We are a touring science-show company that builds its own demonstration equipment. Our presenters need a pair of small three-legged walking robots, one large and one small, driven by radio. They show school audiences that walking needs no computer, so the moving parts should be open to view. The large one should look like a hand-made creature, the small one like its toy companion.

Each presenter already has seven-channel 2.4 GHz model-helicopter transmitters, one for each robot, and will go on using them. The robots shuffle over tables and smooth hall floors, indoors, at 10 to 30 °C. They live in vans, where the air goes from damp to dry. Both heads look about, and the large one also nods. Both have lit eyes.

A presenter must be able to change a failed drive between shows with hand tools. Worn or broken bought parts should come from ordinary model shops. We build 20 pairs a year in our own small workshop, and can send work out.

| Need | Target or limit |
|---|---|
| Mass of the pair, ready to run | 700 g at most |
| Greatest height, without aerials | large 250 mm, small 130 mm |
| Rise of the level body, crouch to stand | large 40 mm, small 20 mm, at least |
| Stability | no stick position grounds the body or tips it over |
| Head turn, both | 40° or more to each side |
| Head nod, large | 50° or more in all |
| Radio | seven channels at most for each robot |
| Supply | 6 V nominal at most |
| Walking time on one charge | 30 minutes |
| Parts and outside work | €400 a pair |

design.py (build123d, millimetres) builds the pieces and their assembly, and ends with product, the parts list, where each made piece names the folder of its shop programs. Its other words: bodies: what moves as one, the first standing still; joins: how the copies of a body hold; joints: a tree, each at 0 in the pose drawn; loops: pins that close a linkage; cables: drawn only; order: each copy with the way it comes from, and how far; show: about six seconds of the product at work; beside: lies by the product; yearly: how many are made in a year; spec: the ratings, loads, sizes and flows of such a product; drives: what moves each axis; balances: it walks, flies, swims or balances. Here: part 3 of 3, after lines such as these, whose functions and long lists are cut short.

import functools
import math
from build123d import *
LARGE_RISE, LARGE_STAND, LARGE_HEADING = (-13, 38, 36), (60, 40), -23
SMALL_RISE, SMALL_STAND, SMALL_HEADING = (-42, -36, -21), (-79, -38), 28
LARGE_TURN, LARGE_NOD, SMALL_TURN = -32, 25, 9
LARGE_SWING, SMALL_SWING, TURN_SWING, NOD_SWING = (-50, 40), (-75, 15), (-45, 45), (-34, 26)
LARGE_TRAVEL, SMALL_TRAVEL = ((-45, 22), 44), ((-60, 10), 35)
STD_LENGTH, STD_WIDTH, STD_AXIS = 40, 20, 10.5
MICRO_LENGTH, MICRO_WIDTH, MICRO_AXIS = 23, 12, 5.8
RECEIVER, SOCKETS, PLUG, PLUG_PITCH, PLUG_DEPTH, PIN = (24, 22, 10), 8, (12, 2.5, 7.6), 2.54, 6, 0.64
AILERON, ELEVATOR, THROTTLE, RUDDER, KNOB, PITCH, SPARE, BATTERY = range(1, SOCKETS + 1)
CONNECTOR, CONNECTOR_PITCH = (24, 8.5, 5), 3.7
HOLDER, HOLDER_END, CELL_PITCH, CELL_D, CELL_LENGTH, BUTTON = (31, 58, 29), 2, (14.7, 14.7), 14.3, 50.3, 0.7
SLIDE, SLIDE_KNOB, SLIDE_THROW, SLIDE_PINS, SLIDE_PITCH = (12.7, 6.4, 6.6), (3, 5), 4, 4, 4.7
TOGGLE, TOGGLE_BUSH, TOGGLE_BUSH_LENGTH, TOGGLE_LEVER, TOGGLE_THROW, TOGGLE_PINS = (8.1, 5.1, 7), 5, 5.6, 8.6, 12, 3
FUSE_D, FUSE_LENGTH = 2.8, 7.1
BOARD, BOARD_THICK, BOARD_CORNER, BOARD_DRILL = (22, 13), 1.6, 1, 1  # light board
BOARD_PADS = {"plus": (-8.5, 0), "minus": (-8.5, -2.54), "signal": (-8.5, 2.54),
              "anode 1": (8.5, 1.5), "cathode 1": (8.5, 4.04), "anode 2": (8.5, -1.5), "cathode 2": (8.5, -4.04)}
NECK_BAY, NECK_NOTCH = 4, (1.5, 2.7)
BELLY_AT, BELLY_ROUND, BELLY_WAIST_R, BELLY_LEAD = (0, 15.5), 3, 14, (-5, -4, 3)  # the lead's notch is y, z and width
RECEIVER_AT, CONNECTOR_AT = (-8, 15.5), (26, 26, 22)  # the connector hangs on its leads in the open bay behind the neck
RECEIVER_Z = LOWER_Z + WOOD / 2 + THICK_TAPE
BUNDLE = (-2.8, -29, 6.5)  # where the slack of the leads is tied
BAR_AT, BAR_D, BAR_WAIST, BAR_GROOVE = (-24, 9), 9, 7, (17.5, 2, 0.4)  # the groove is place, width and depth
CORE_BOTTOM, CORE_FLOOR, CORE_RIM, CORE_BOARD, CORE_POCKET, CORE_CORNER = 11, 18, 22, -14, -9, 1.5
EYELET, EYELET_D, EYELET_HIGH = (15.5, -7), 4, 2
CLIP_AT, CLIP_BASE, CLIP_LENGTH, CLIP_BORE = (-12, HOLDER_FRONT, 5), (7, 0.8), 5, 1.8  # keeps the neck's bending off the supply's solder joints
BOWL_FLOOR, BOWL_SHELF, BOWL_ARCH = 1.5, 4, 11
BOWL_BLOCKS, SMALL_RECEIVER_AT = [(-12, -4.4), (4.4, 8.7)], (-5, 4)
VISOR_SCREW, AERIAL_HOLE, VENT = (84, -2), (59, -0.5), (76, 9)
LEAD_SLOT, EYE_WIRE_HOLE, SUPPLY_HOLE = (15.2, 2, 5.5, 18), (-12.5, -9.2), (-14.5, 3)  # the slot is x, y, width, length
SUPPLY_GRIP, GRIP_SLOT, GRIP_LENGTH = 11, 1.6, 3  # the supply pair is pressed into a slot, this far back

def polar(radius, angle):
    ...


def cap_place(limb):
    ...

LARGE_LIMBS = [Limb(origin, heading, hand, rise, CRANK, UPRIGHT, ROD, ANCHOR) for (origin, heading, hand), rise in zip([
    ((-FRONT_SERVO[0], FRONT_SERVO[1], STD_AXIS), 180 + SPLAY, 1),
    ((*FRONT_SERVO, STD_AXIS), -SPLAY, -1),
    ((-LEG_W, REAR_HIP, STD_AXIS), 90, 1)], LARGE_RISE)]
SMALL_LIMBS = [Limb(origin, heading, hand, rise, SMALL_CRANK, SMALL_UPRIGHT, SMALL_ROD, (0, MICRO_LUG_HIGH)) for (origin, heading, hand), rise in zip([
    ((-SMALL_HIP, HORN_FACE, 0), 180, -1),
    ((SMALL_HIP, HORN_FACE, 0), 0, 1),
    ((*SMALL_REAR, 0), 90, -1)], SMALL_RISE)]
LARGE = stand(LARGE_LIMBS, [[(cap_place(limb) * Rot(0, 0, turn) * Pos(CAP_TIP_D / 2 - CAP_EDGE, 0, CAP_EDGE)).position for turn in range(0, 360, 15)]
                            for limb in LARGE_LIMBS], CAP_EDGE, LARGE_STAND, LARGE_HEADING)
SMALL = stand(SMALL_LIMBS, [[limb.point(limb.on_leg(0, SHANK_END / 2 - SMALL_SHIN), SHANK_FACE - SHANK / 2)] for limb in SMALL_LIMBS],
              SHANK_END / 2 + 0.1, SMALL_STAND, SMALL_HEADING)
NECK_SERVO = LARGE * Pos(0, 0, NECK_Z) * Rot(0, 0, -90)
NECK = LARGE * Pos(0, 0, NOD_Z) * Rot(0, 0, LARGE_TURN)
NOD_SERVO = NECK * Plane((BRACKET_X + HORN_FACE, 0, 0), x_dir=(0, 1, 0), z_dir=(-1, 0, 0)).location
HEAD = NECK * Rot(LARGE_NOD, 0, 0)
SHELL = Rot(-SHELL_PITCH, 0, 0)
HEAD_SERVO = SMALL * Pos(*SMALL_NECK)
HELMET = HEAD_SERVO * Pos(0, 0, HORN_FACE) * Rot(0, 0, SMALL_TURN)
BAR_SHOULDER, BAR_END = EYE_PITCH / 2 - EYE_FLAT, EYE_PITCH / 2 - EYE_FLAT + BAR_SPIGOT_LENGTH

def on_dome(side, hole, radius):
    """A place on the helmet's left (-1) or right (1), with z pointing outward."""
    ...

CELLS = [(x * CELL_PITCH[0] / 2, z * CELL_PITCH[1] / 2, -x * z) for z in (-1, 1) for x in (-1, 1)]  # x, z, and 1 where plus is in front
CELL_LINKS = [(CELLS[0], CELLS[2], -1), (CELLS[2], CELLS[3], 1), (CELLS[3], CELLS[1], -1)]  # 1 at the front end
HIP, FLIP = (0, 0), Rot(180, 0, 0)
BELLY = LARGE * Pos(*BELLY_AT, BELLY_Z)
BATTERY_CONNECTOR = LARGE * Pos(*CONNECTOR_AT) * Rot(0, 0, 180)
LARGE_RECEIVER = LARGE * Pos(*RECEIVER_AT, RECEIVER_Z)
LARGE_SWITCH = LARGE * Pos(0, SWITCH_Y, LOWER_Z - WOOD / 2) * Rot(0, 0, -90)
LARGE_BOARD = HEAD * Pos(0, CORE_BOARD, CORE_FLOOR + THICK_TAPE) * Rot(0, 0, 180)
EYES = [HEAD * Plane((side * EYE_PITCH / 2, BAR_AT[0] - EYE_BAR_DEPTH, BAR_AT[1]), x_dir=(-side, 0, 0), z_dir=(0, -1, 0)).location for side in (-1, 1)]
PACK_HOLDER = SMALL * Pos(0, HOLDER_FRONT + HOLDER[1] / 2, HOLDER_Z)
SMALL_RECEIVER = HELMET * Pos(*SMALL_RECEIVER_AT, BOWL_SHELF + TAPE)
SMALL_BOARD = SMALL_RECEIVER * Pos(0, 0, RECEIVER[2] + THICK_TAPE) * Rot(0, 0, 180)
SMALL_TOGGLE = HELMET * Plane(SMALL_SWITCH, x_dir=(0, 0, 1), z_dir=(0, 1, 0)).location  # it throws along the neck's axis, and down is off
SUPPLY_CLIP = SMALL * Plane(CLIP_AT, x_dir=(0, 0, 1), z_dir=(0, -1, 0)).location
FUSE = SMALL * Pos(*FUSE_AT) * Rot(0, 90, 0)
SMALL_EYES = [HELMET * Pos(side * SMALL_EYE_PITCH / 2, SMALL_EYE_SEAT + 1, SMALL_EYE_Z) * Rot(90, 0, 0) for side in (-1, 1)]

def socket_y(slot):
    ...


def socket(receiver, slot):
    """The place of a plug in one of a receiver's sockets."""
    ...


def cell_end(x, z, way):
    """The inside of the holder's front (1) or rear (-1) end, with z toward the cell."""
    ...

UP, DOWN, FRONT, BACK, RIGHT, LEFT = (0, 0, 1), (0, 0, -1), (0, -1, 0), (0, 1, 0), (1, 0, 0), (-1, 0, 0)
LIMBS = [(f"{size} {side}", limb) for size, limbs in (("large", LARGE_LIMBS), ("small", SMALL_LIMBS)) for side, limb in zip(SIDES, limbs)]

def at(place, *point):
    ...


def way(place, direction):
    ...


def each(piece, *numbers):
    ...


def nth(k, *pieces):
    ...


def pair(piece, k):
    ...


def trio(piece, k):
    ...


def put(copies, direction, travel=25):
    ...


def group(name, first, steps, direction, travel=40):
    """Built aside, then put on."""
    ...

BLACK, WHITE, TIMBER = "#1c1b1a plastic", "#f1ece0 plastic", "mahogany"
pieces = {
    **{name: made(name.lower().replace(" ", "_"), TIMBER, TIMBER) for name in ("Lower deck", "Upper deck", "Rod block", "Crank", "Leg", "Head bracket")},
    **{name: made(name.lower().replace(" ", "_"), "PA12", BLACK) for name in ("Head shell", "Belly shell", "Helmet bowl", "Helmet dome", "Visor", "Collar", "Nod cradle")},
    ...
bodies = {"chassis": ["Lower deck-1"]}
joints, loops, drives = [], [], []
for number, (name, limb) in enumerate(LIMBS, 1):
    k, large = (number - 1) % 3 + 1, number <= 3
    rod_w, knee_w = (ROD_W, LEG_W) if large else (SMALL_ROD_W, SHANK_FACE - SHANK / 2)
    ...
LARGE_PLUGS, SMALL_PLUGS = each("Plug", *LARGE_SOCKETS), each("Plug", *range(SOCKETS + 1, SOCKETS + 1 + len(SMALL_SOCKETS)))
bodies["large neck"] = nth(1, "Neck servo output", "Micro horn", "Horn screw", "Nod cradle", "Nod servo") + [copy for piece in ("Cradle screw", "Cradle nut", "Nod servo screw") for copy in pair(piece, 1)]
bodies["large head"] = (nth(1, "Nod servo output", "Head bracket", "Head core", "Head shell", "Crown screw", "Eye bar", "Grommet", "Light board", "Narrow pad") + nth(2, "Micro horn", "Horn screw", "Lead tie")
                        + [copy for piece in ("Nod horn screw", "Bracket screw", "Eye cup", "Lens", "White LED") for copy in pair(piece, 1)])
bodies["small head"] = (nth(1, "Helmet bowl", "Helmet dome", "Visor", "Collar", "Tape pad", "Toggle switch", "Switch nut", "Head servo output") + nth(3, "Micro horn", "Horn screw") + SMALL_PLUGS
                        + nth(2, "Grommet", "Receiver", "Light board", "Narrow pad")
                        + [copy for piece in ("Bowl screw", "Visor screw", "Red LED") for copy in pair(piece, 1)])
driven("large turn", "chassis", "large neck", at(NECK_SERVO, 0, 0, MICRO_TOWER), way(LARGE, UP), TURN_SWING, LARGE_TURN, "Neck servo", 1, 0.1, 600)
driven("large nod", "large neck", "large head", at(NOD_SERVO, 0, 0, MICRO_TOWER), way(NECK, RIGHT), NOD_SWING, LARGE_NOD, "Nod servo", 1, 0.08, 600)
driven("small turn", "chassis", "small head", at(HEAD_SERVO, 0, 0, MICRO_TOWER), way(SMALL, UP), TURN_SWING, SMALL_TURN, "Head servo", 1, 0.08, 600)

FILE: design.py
TAPED = {"Tape pad-1": ("Helmet bowl-1", "Receiver-2"), "Tape pad-5": ("Cell holder-1", "Head servo-1"),
         "Narrow pad-1": ("Head core-1", "Light board-1"), "Narrow pad-2": ("Receiver-2", "Light board-2"),
         **{pad: ("Lower deck-1", "Receiver-1") for pad in each("Narrow pad", 3, 4)},
         **{f"Tape pad-{k + 1}": ("Cell holder-1", f"Micro servo-{k}") for k in (1, 2, 3)}}
joins = [
    *[[pad, copy, "glue"] for pad, copies in TAPED.items() for copy in copies],  # self-adhesive, and peeled off to change a unit
    *[join for k in (1, 2, 3) for join in ([*nth(k, "Knee bush", "Leg"), "glue"], [*nth(k, "Foot cap", "Leg"), "press"])],
    *[[*nth(k, "Lug eyelet", "Micro servo"), "stake"] for k in (1, 2, 3)], ["Fuse-1", "Cell holder-1", "glue"],
    *[[*nth(k, "Belly pad", "Belly shell"), "glue"] for k in (1, 2)], ["Lead clip-1", "Cell holder-1", "glue"], ["Grommet-2", "Helmet bowl-1", "press"],
    *[join for k in (1, 2) for join in ([f"Eye cup-{k}", "Eye bar-1", "glue"], [*nth(k, "Lens", "Eye cup"), "glue"], [*nth(k, "White LED", "Eye cup"), "glue"], [f"Red LED-{k}", "Helmet bowl-1", "glue"])],
    ["Grommet-1", "Eye bar-1", "press"], ["Eye bar-1", "Head core-1", "glue"], ["Collar-1", "Helmet bowl-1", "glue"], ["Belly strap-1", "Lower deck-1", "tie"],
    *[[copy, "Cell holder-1", "snap"] for copy in each("Cell", 1, 2, 3, 4)],  # with the head straight, the upper two tip out by their rear ends
    *[[plug, f"Receiver-{k}", "press"] for k, plugs in ((1, LARGE_PLUGS), (2, SMALL_PLUGS)) for plug in plugs],  # held by their spring contacts, and pulled by hand
]


def link(name, limb, number, rod):
    """Two ball links screwed on a rod, and set between their seats."""
    along = way(limb.flat(HIP, 0, limb.slope), RIGHT)
    ends = [put(nth(2 * number - 1, "Rod end", "Ball"), -along), put(nth(2 * number, "Rod end", "Ball"), along)]
    return group(f"{name} link", rod, ends, way(limb.flat(HIP, 0, limb.slope), BACK), 12)


def large_order():
    up, right, back = (way(LARGE, direction) for direction in (UP, RIGHT, BACK))
    legs = [(k, name, limb, limb.axis * limb.hand) for k, (name, limb) in enumerate(LIMBS[:3], 1)]
    steps = [{"put": ["Lower deck-1"]}, put("Slide switch-1", -up), put(pair("Switch screw", 1), -up)]
    steps += group("belly", "Battery pack-1", [put("Belly shell-1", -back), put("Belly shell-2", back)], -up)
    steps += [put(each("Belly screw", 1, 2, 3, 4), -up), {"put": ["Belly strap-1"], "in_place": "tied"}, put(pair("Belly pad", 1), -up)]
    steps += [put(each("Narrow pad", 3, 4), up), put("Receiver-1", up)]
    for k, name, _, out in legs:
        steps += group(f"{name} servo", nth(k, "Leg servo", "Leg servo output"), [
            put(each("Case screw", *range(4 * k - 3, 4 * k + 1)), -out, 30), put(trio("Lug bush", k), out, 10), put(f"Rod block-{k}", -out, 30),
            put(f"Upper lug screw-{k}", out), put(f"Ball post-{k}", out), put(f"Post screw-{k}", -out)], up, 60)
        steps += [put(pair("Lower lug screw", k), out)]
    steps += group("top", "Upper deck-1", [{"put": nth(1, "Neck servo", "Neck servo output"), "path": [-right * NECK_BAY, up * 25]}, put(pair("Neck servo screw", 1), up)], up)
    steps += [put(pair("Block screw", k), out, 18) for k, _, _, out in legs]
    for k, name, limb, out in legs:
        steps += group(f"{name} crank set", f"Crank-{k}", [put(f"Disc horn-{k}", -out), put(trio("Crank screw", k), -out)], out, 15)
        steps += [put(f"Disc screw-{k}", out), put(f"Knee sleeve-{k}", out)]
        steps += group(f"{name} leg set", f"Leg-{k}", [put(f"Knee bush-{k}", out), put(f"Foot cap-{k}", way(cap_place(limb), DOWN))], out, 15)
        steps += [put(f"Knee washer-{2 * k - 1}", out), put(f"Knee bolt-{k}", out), put(f"Knee washer-{2 * k}", -out, 12), put(f"Knee nut-{k}", -out, 12)]
        steps += [put(f"Leg ball washer-{2 * k - 1}", -out, 10), *link(name, limb, k, f"Guide rod-{k}")]
        steps += [put(f"Post ball screw-{k}", out), put(f"Leg ball screw-{k}", -out, 16), put(f"Leg ball washer-{2 * k}", out), put(f"Leg ball nut-{k}", out)]
    across, over, ahead, crown = way(HEAD, RIGHT), way(HEAD, UP), way(HEAD, FRONT), way(HEAD * SHELL, UP)
    head = [put("Micro horn-2", across), put(pair("Nod horn screw", 1), across), put(nth(1, "Nod servo", "Nod servo output"), across), put("Horn screw-2", -across),
            put("Head core-1", over), put(pair("Bracket screw", 1), -across), *group("bar", "Eye bar-1", [put("Grommet-1", over)], ahead)]
    for k, side in ((1, -1), (2, 1)):
        head += group(f"eye {k}", f"Eye cup-{k}", [put(f"White LED-{k}", ahead), put(f"Lens-{k}", ahead)], across * side, 10)
    head += [put("Narrow pad-1", over), put("Light board-1", over), {"put": ["Lead tie-2"], "in_place": "tied"}, put("Head shell-1", crown, 45), put("Crown screw-1", crown)]
    steps += group("cradle", "Nod cradle-1", [put("Micro horn-1", -up), put(pair("Cradle screw", 1), up), put(pair("Cradle nut", 1), -up)], up)
    steps += [put("Horn screw-1", up), *group("head", "Head bracket-1", head, up), put(pair("Nod servo screw", 1), across, 60)]
    return steps + [put(plug, right, 12) for plug in LARGE_PLUGS] + [{"put": ["Lead tie-1"], "in_place": "tied"}, put("Battery connector-1", right)]


def small_order():
    up, front = way(SMALL, UP), way(SMALL, FRONT)
    steps = [put("Fuse-1", front), put("Lead clip-1", front), *[put(f"Cell-{k}", up if k > 2 else -up) for k in (1, 2, 3, 4)]]
    for k, (name, limb) in enumerate(LIMBS[3:], 1):
        out, side = limb.axis * limb.hand, way(limb.frame, RIGHT)
        steps += [put(f"Tape pad-{k + 1}", side)]
        steps += group(f"{name} limb", nth(k, "Micro servo", "Micro servo output"), [
            put(f"Lug eyelet-{k}", out), put(f"Small crank-{k}", out), put(f"Small crank screw-{k}", out), put(f"Pivot screw-{k}", out),
            *[put(copy, -out) for copy in nth(k, "Pivot sleeve", "Small leg", "Pivot washer", "Pivot nut", "Pivot jam nut")],
            put(f"Link post-{k}", out), *link(name, limb, k + 3, f"Link stud-{k}"),
            put(f"Link post screw-{k}", -out), put(f"Link post nut-{k}", out), put(f"Link ball screw-{k}", out), put(f"Link ball nut-{k}", -out)], side, 20)
    steps += [put("Tape pad-5", front), put(nth(1, "Head servo", "Head servo output"), front)]
    back, lever = way(HELMET, BACK), way(SMALL_TOGGLE * Rot(0, TOGGLE_THROW, 0), UP)
    steps += group("bowl", "Helmet bowl-1", [put(pair("Red LED", 1), back, 9), {"put": ["Micro horn-3"], "path": [back * 3, -up * 15]}, put(pair("Bowl screw", 1), -up),
                                             {"put": ["Toggle switch-1"], "path": [-back * 15, up * 20]}, {"put": ["Switch nut-1"], "path": [back * 3, lever * 12]},
                                             put("Collar-1", back), put("Grommet-2", up)], up)
    steps += [put("Horn screw-3", up), put("Tape pad-1", up)]
    steps += group("radio", "Receiver-2", [*[put(plug, way(HELMET, RIGHT), 12) for plug in SMALL_PLUGS], put("Narrow pad-2", up), put("Light board-2", up)], up)
    steps += [put("Helmet dome-1", up), put("Visor-1", -back)]
    steps += [put(f"Visor screw-{k}", way(HELMET * on_dome(side, VISOR_SCREW, 0), UP)) for k, side in ((1, -1), (2, 1))]
    return group("small walker", ["Cell holder-1", *each("Plus contact", 1, 2, 3, 4), *each("Minus contact", 1, 2, 3, 4)], steps, FRONT, 100)


def mix(stick, travel, swing):
    """The transmitter's swash mix: crank rises (left, right, rear) for a stick position (height, pitch, roll)."""
    (height, pitch, roll), ((stand, crouch), ring) = stick, travel
    height, share = min(max(height, stand), crouch), ring / max(math.hypot(pitch, roll), ring)
    return [round(min(max(height + share * Vector(pitch, roll).dot(Vector(polar(1, turn))), swing[0]), swing[1]), 1) for turn in (120, 240, 0)]

def pose(rises, turn, nod, glance, seconds):
    """The six cranks' rises from level, and the heads' angles from straight ahead."""
    move = {f"{name} hip": rise - limb.rise for (name, limb), rise in zip(LIMBS, rises)}
    return {"move": {**move, "large turn": turn - LARGE_TURN, "large nod": nod - LARGE_NOD, "small turn": glance - SMALL_TURN}, "seconds": seconds}


def gait(large, small, *heads_and_time):
    """One stick position for each walker."""
    return pose(mix(large, LARGE_TRAVEL, LARGE_SWING) + mix(small, SMALL_TRAVEL, SMALL_SWING), *heads_and_time)


def on(body, place, *points):
    """Points of a cable's way, in the frame of place."""
    return [(body, at(place, *point)) for point in points]


def ends(body, place, direction, *points):
    """Terminals, one for each core, and the way that the cores leave them."""
    return body, [at(place, *point) for point in points], way(place, direction).normalized()


def lead(colours, d, start, route, end, twists=0):
    """Cores that lie side by side along route, and fan out to their terminals. A span from one body to the next hangs free."""
    middle = lambda points: sum(points, Vector()) / len(points)
    knots = [(start[0], middle(start[1])), *route, (end[0], middle(end[1]))]
    chords = [(b - a).normalized() for (_, a), (_, b) in zip(knots, knots[1:])]
    headings = [start[2], *[(a + b).normalized() for a, b in zip(chords, chords[1:])], -end[2]]
    line = []
    for (body, a), (next_body, b), u, v in zip(knots[1:-1], knots[2:], headings[1:], headings[2:]):
        span = Edge.make_bezier(a, a + u * (b - a).length / 3, b - v * (b - a).length / 3, b)
        steps = math.ceil(span.length / 1.8) if twists and body == next_body and b != knots[-1][1] else 1
        line += [(body, span @ (k / steps), span % (k / steps)) for k in range(steps)]
    across, spread = start[1][-1] - start[1][0], []
    for _, _, heading in line:
        across = (across - heading * across.dot(heading)).normalized() if len(colours) > 1 else Vector()
        spread.append(across)
    last = end[1][-1] - end[1][0]
    roll = math.degrees(math.atan2(across.cross(last).dot(heading), across.dot(last))) + 360 * twists
    cores = []
    for k, colour in enumerate(colours):
        through = [(start[0], start[1][k], start[2])]
        for i, ((body, point, heading), across) in enumerate(zip(line, spread)):
            offset = across.rotate(Axis((0, 0, 0), heading), roll * (i + 0.5) / len(line)) * d * (k - (len(colours) - 1) / 2)
            through.append((body, point + offset, (heading + heading.cross(offset) * math.radians(360 * twists) / (1.8 * len(line))).normalized()))
        cores.append({"d": d, "finish": f"{colour} plastic", "through": [*through, (end[0], end[1][k], -end[2])]})
    return cores


# Large walker: one 6 V rail, from Battery pack-1 and its own fuse through the connector (5 A) and Slide switch-1 (6 A) to sockets 7 and 8 of Receiver-1.
#   It draws about 1 A at work. All servos stalled draw 3.7 A: 1.85 A on each of the two supply plugs (3 A). The fuse trips from 3.5 A, under every rating on the way.
#   The pack is charged in place, at the connector.
#   The receiver's sockets give each load ground, 6 V and its pulse, on cores of 0.33 mm2:
#   1 right, 2 rear and 6 left leg servo (0.8 A each), 4 neck (0.7 A), 5 nod (0.6 A), 3 Light board-1 (two white LEDs, 13 mA each).
# Small walker: one 4.8 V rail, 2.4 A with all servos stalled, from four cells in series through Fuse-1 and Toggle switch-1 (3 A) to socket 8 of Receiver-2.
#   1 right, 2 rear and 6 left leg servo, 4 head (0.6 A each, on 0.14 mm2), 5 Light board-2 (two red LEDs, 13 mA each).
# The swash mix comes out on channels 1, 2 and 6, with the elevator's on the centre line; the rudder stick turns the head.
# Each servo holds its own driver and potentiometer; there are no brakes. The switches cut all drives. The light boards leave the pulse core unused.
# The servo leads draw on loops of slack as a head turns. The small walker's supply pair is held on both sides of its neck
CORE, THIN_CORE, EYE_WIRE, AERIAL = 1.2, 0.9, 0.6, 0.8
RED, YELLOW, PALE, DARK, GREY = "#c0281e", "#e8b020", "#ece6da", "#161616", "#8c8680"
BODY, LARGE_HEAD, SMALL_HEAD = "chassis", "large head", "small head"


def plug_pins(body, receiver, slot, pins=(-1, 0, 1)):
    """Ground, supply and pulse, from below."""
    return ends(body, socket(receiver, slot), RIGHT, *[(PLUG[0], 0, pin * PLUG_PITCH) for pin in pins])


def grommet(body, servo, x, z, d, hand=1):
    return ends(body, servo, LEFT, *[(-x, hand * k * d, z) for k in (-1, 0, 1)])


def pads(body, board, *names):
    return ends(body, board, UP, *[(*BOARD_PADS[name], BOARD_THICK) for name in names])


def to_socket(slot):
    """The leads come side by side along the lower deck, and turn in one after the other."""
    x, y, z = 19.5 + 1.5 * slot, RECEIVER_AT[1] + socket_y(slot), RECEIVER_Z + RECEIVER[2] / 2
    return on(BODY, LARGE, (x, y - 4.5, z), (x - 4.5, y, z)), plug_pins(BODY, LARGE_RECEIVER, slot)


def large_cables():
    body = functools.partial(on, BODY, LARGE)
    left, right, rear = (grommet(BODY, limb.axial(HIP, 0, turn=90), STD_AXIS + 1.5, 2.3, CORE, limb.hand) for limb in LARGE_LIMBS)
    leg_cores, cables = (DARK, RED, YELLOW), []
    for slot, colours, start, route in (
        (AILERON, leg_cores, right, body((20.3, -34, -5.8), (15, -33.5, -5), (11.5, -32, 0), (7, -26.5, 3), (1, -25, 10.5), (-6, -24, 17.5), (-9, -19.5, 24), (-2, -14, 24), (8, -12, 12), (17, -6, 6))),
        (PITCH, leg_cores, left, body((-20.3, -34, -5.8), (-15, -33.5, -5), (-11, -31.5, 1.5), (-6.5, -23.5, 6), (2, -19.5, 10), (9, -21, 13.5), (12, -26.5, 11), (10.5, -29.5, 5.5), (5, -30, 3),
                                      BUNDLE, (-9.5, -27.5, 15.5), (-13, -22.5, 21), (-12, -16, 17), (0, -16, 16), (11, -16, 12), (22, -7, 7), (29, 5, 6))),
        (ELEVATOR, leg_cores, rear, body((-47.3, 40.5, -6), (-47, 33.5, -4.5), (-42, 26, 2.5), (-29, 12, 6), (-22, -2, 16), (-15, -12, 30), (-12.5, -20, 36), (-12.5, -26, 33.5), (-7, -26.5, 28.5), (2, -23.5, 30.5),
                                         (9, -18.5, 29), (14, -11, 21), (19.5, -4, 11.5))),
        (KNOB, (DARK, RED, PALE), grommet("large neck", NOD_SERVO, MICRO_AXIS, 4.5, CORE),
         on("large neck", NECK, (14.5, -10.3, 0), (20.5, -11, -0.5)) + body((25, 4, 50), (23.7, 1, 39.5), (19, -8, 36), (14, -18, 37), (11.5, -25.5, 34.5), (10.3, -28.5, 26.5), (9.8, -26.5, 19), (12, -19.5, 18), (20, -9, 13), (26.5, 3, 8))),
        (THROTTLE, ("#4a2a18", RED, "#e07818"), pads(LARGE_HEAD, LARGE_BOARD, "minus", "plus", "signal"),
         on(LARGE_HEAD, HEAD, (10, -14.5, 28.5), (15, -9.5, 27.5), (*EYELET, 17), (*EYELET, CORE_BOTTOM - 1)) + body((26.5, 10, 49), (25.5, 8, 36), (23, 1, 27), (22.5, -2, 17), (23.8, 1.5, 8.5))),
    ):
        lane, plug = to_socket(slot)
        cables += lead(colours, CORE, start, route + lane, plug)
    y = RECEIVER_AT[1] + socket_y(RUDDER)
    cables += lead((DARK, RED, PALE), CORE, grommet(BODY, NECK_SERVO, MICRO_AXIS, 2, CORE), body((1.5, 11, 32), (8, y, 27), (17, y, 20), (22, y, 12), (18, y, 6.2)), plug_pins(BODY, LARGE_RECEIVER, RUDDER))
    # Supply: the pack's lead is long enough to draw the connector out of its bay. Two cores of each pole go on to the receiver; the switch's pins are sleeved.
    inlet, outlet = (ends(BODY, BATTERY_CONNECTOR, direction, *[(x, side * CONNECTOR_PITCH / 2, 0) for side in (1, -1)]) for x, direction in ((0, LEFT), (CONNECTOR[0], RIGHT)))
    y, z, _ = BELLY_LEAD
    cables += lead((RED, DARK), CORE, ends(BODY, BELLY, RIGHT, *[(20.5, y + side * CORE / 2, z) for side in (-1, 1)]),
                   body((25, 10.5, -19.8), (32, 10.5, -16), (37, 11, -6), (38, 15, 6), (37.5, 22, 17), (32, 26, 22)), inlet)
    terminal = lambda x, side: ends(BODY, LARGE_SWITCH, (0, side, 1.5), (x, side * 0.6, SLIDE[2] + SLIDE_PINS - 1))
    core = lambda k: (BODY, [outlet[1][k]], outlet[2])
    cables += lead((RED,), CORE, core(0), body((-3, 20.5, 21), (-4.5, 8, 15), (-4, -8, 11), (-2, -17.5, 7.5)), terminal(SLIDE_PITCH, -1))
    for slot, side in ((SPARE, -1), (BATTERY, 1)):
        y = RECEIVER_AT[1] + socket_y(slot)
        cables += lead((RED,), CORE, terminal(0, side), body((1.8 * side, -13, 7.5), (5 + side, 0, 12.5), (9 + side, y - 8, 14.5), (17, y, 14), (20.5, y, 9.5), (16.5, y, 6)), plug_pins(BODY, LARGE_RECEIVER, slot, [0]))
        cables += lead((DARK,), CORE, core(1), body((-2, 28 + side * 0.7, 18), (1, 28.5 + side * 0.7, 12), (12, 29 + side * 0.7, 7), (21 + side, y + 3.5, 3.5), (16.5, y, 3.5)), plug_pins(BODY, LARGE_RECEIVER, slot, [-1]))
    # Two short aerials lie square to each other between the decks
    aerial = lambda y, z: ends(BODY, LARGE_RECEIVER, LEFT, (-RECEIVER[0] / 2, y, z))
    cables += lead((GREY,), AERIAL, aerial(7, 6), body((-25.5, 22.5, 10), (-27, 22.5, 18)), ends(BODY, LARGE, DOWN, (-27, 22.5, 34)))
    cables += lead((GREY,), AERIAL, aerial(-7, 2), body((-24.5, 5, 3), (-22, -3, 4)), ends(BODY, LARGE, (-0.6, 0.8, -0.2), (-13, -15, 7)))
    # Eyes: over the tray, down the core's front slot, and along the bar's bore
    bar_y, bar_z = BAR_AT
    for k, (side, eye) in enumerate(zip((-1, 1), EYES), 1):
        route = on(LARGE_HEAD, HEAD, (-7.5, -15 + 2.6 * side, 25.5 + side / 2), (side * 0.7 - 2, -20.8, 26.5 + side / 2), (side * 0.7, bar_y + 0.8, 21), (side * 0.6, bar_y, 16), (side * 0.4, bar_y, bar_z + 2.4),
                   *[(side * x, bar_y, bar_z) for x in (2.6, 7, BAR_END - 5, BAR_END - 1)])
        legs = ends(LARGE_HEAD, eye, (1, 0, 0.3), (1.4, -0.45, -8), (1.4, 0.45, -8))
        cables += lead((RED, DARK), EYE_WIRE, pads(LARGE_HEAD, LARGE_BOARD, f"anode {k}", f"cathode {k}"), route, legs)
    return cables


def small_cables():
    body, head = functools.partial(on, BODY, SMALL), functools.partial(on, SMALL_HEAD, HELMET)
    left, right, rear = (grommet(BODY, limb.axial(HIP, 0, turn=90), MICRO_AXIS, 1.5, THIN_CORE) for limb in SMALL_LIMBS)
    # The leg leads loop over the holder's rear wall, so that none lies across a cell. They slide in the hollow between the upper cells,
    # pass under the helmet's arch, and rise through its floor.
    beside = lambda side, z: body((side * 22.5, 30.5, -9.5), (side * 21, 40, -9), (side * 20.5, 52, -6), (side * 20.5, 56.5, 4), (side * 19, 56.5, 15), (side * 13.5, 57, z + 2.5), (side * 6, 57.5, z + 4), (side * 0.8, 52, z + 2.3), (0, 44, z + 0.2))
    cables = []
    for slot, start, route in (
        (RUDDER, grommet(BODY, HEAD_SERVO, MICRO_AXIS, 16, THIN_CORE), body((-9.5, -6, 19)) + head((-7.5, 7, -3.5), (1, 11, -2.5), (10.5, 7, -2.5), (15.3, 3.3, -1))),
        (AILERON, right, beside(1, 20.2) + head((3, 11, -5.3), (11, 3, -5.5), (15, -3.8, -1))),
        (PITCH, left, beside(-1, 19) + head((3, 13, -6.3), (11.5, 9.8, -5), (15.3, 7.8, -1))),
        (ELEVATOR, rear, body((18, 68, -9.8), (19, 74.5, -7), (18, 77, 5), (16, 74, 18), (12.5, 67.5, 21), (7, 62, 21.5), (1.8, 57.5, 21), (0, 50, 18.8), (0, 44, 18)) + head((3, 14, -7.3), (12, 5.5, -6.3), (15.6, -1, -1))),
    ):
        cables += lead((DARK,) * 3, THIN_CORE, start, route + head((16.5, SMALL_RECEIVER_AT[1] + socket_y(slot), 5.5)), plug_pins(SMALL_HEAD, SMALL_RECEIVER, slot))
    y = SMALL_RECEIVER_AT[1] + socket_y(KNOB)
    cables += lead((DARK, RED, PALE), THIN_CORE, pads(SMALL_HEAD, SMALL_BOARD, "minus", "plus", "signal"), head((6.5, 4.5, 23.5), (13.5, y, 22), (17.8, y, 15)), plug_pins(SMALL_HEAD, SMALL_RECEIVER, KNOB))
    # Supply: the holder's own links, the fuse at its plus rivet, then a twisted pair through the clip, and up through the helmet's floor near the neck's axis
    for a, b, end in CELL_LINKS:
        first, second = (at(cell_end(x, z, end), 0, 0, 0.5) for x, z, _ in (a, b))
        along = (second - first).normalized()
        cables.append({"d": 0.6, "finish": "chrome", "through": [(BODY, first + along * 2.8, along), (BODY, second - along * 2.8, along)]})
    minus, plus = (at(PACK_HOLDER, x, -HOLDER[1] / 2 + 0.2, z) for x, z, _ in CELLS[:2])
    left_way, front_way = way(SMALL, LEFT), way(SMALL, FRONT)
    cables.append({"d": 0.6, "finish": BLACK, "through": [(BODY, plus, way(SMALL, (0, -1, 0.6)).normalized()), (BODY, at(FUSE, 0, 0, FUSE_LENGTH / 2), left_way)]})
    (x, y), sides, height = SUPPLY_HOLE, (THIN_CORE / 2, -THIN_CORE / 2), CLIP_BASE[1] + CLIP_BORE / 2
    clip = lambda end, direction: ends(BODY, SUPPLY_CLIP, direction, *[(end * CLIP_LENGTH / 2, -side, height) for side in sides])
    grip = lambda end, direction: ends(SMALL_HEAD, HELMET, direction, *[(x + side, SUPPLY_GRIP + end * GRIP_LENGTH / 2, BOWL_FLOOR + 1) for side in sides])
    terminal = lambda k, side: ends(SMALL_HEAD, SMALL_TOGGLE, (0, side, 0), (k * PLUG_PITCH, side * 0.8, -TOGGLE[2] - 2))
    red, white = lead((RED, PALE), THIN_CORE, clip(1, RIGHT), body((-14.5, -3.5, 10.8), (-17, -8.5, 11.8), (-15.5, -11.5, 15.5)) + head((-12.5, 1, -6.5), (x, y, -1.8), (x, y + 0.3, 1.4), (x, y + 3, 3.6)), grip(-1, FRONT), twists=1)
    for k, (core, source, route, end) in enumerate((
        (red, (BODY, at(FUSE, 0, 0, -FUSE_LENGTH / 2), left_way), head((-11.5, 17, 3), (-6, 18, 3.7)), terminal(-1, -1)),
        (white, (BODY, minus, front_way), head((-13, 17.5, 4.5), (-7, 21, 11.5), (4, 21, 13), (14, 18, 11), (17.3, 14.5, 8)), plug_pins(SMALL_HEAD, SMALL_RECEIVER, BATTERY, [-1])),
    )):
        (_, below, heading), (_, behind, onward) = clip(-1, RIGHT), grip(1, BACK)
        core["through"] = [source, (BODY, below[k], heading), *core["through"], *lead((RED,), THIN_CORE, (SMALL_HEAD, [behind[k]], onward), route, end)[0]["through"]]
    cables += [red, white]
    cables += lead((RED,), THIN_CORE, terminal(0, 1), head((6, 17.5, 7.5), (13, 17, 9.5), (17, 14.5, 10.3)), plug_pins(SMALL_HEAD, SMALL_RECEIVER, BATTERY, [0]))
    # Eyes: over the receiver's front edge, and down through the floor
    x, y = EYE_WIRE_HOLE
    for k, (side, eye) in enumerate(zip((-1, 1), SMALL_EYES), 1):
        under = head((x + 2, y + 1.7, -3.6)) if side < 0 else head((x + 2.5, y + 3, -2.4), (0, -6.5, -2.4))
        route = head((-13, -3 + side, 22 + side), (x + 0.7 * side, y + 0.5, 16), (x + 0.7 * side, y, 0.5)) + under
        legs = ends(SMALL_HEAD, eye, LEFT, (-1.5, 0, -1.5), (-1.5, 0, -3))
        cables += lead((RED, DARK), EYE_WIRE, pads(SMALL_HEAD, SMALL_BOARD, f"anode {k}", f"cathode {k}"), route, legs)
    # Aerials, bent by hand into feelers
    through = lambda side: [(SMALL_HEAD, at(HELMET * on_dome(side, AERIAL_HOLE, r), 0, 0, 0)) for r in (20, 22.5, 25.5)]
    cables += lead((GREY,), AERIAL, ends(SMALL_HEAD, HELMET, (-0.86, -0.5, 0), (-17, -4.7, 11)),
                   through(-1)[1:] + head((-25.3, -6.5, 11.5), (-27.6, -1.5, 11.5), (-29.3, 2, 19.3), (-32.8, 8, 33.7), (-34, 14, 46.5)), ends(SMALL_HEAD, HELMET, (-0.2, -0.4, -1), (-32.2, 20, 58.6)))
    cables += lead((GREY,), AERIAL, ends(SMALL_HEAD, HELMET, FRONT, (4, -7, 11)),
                   head((8, -9.5, 11), (13.5, -7.5, 11), (17.3, -5.8, 11)) + through(1)[1:] + head((25.5, -9.5, 13.5), (35.8, -12, 19), (54.7, -18, 21.2), (70.4, -24, 24.7), (80.6, -28, 28.2)), ends(SMALL_HEAD, HELMET, (-1, 0.3, -0.7), (86.7, -30, 31.5)))
    return cables


cables = large_cables() + small_cables()

product = {
    "name": "Pair of three-legged radio-controlled walkers",
    "yearly": 20,
    "pieces": pieces,
    "bodies": bodies,
    "joins": joins,
    "joints": joints,
    "loops": loops,
    "drives": drives,
    "cables": cables,
    "balances": True,
    "beside": ["Cell holder-1"],  # the small walker, which stands on its own three feet
    "order": large_order() + small_order(),
    "show": [
        {"light": True, "seconds": 0.3},
        gait((-3, 6, -10), (-43, 3, 0), 0, -15, 0, 1),  # collective: stand up
        gait((22, 0, 0), (10, 0, 0), 0, 10, -20, 0.8),  # crouch
        gait((15, 5, -29), (-14, 0, 27), 35, -10, -38, 0.8),  # cyclic: rock from foot to foot, and shuffle
        gait((17, 21, 0), (-19, 31, 0), 20, -25, -10, 0.7),
        gait((20, 0, 20), (-15, 0, -29), -35, -10, 15, 0.7),
        gait((22, -18, 0), (-12, -23, 0), 0, 10, 0, 0.7),
        pose(LARGE_RISE + SMALL_RISE, LARGE_TURN, LARGE_NOD, SMALL_TURN, 1),
    ],
    "spec": {"grams": 625, "volts": 6},  # the small walker runs on 4.8 V
}
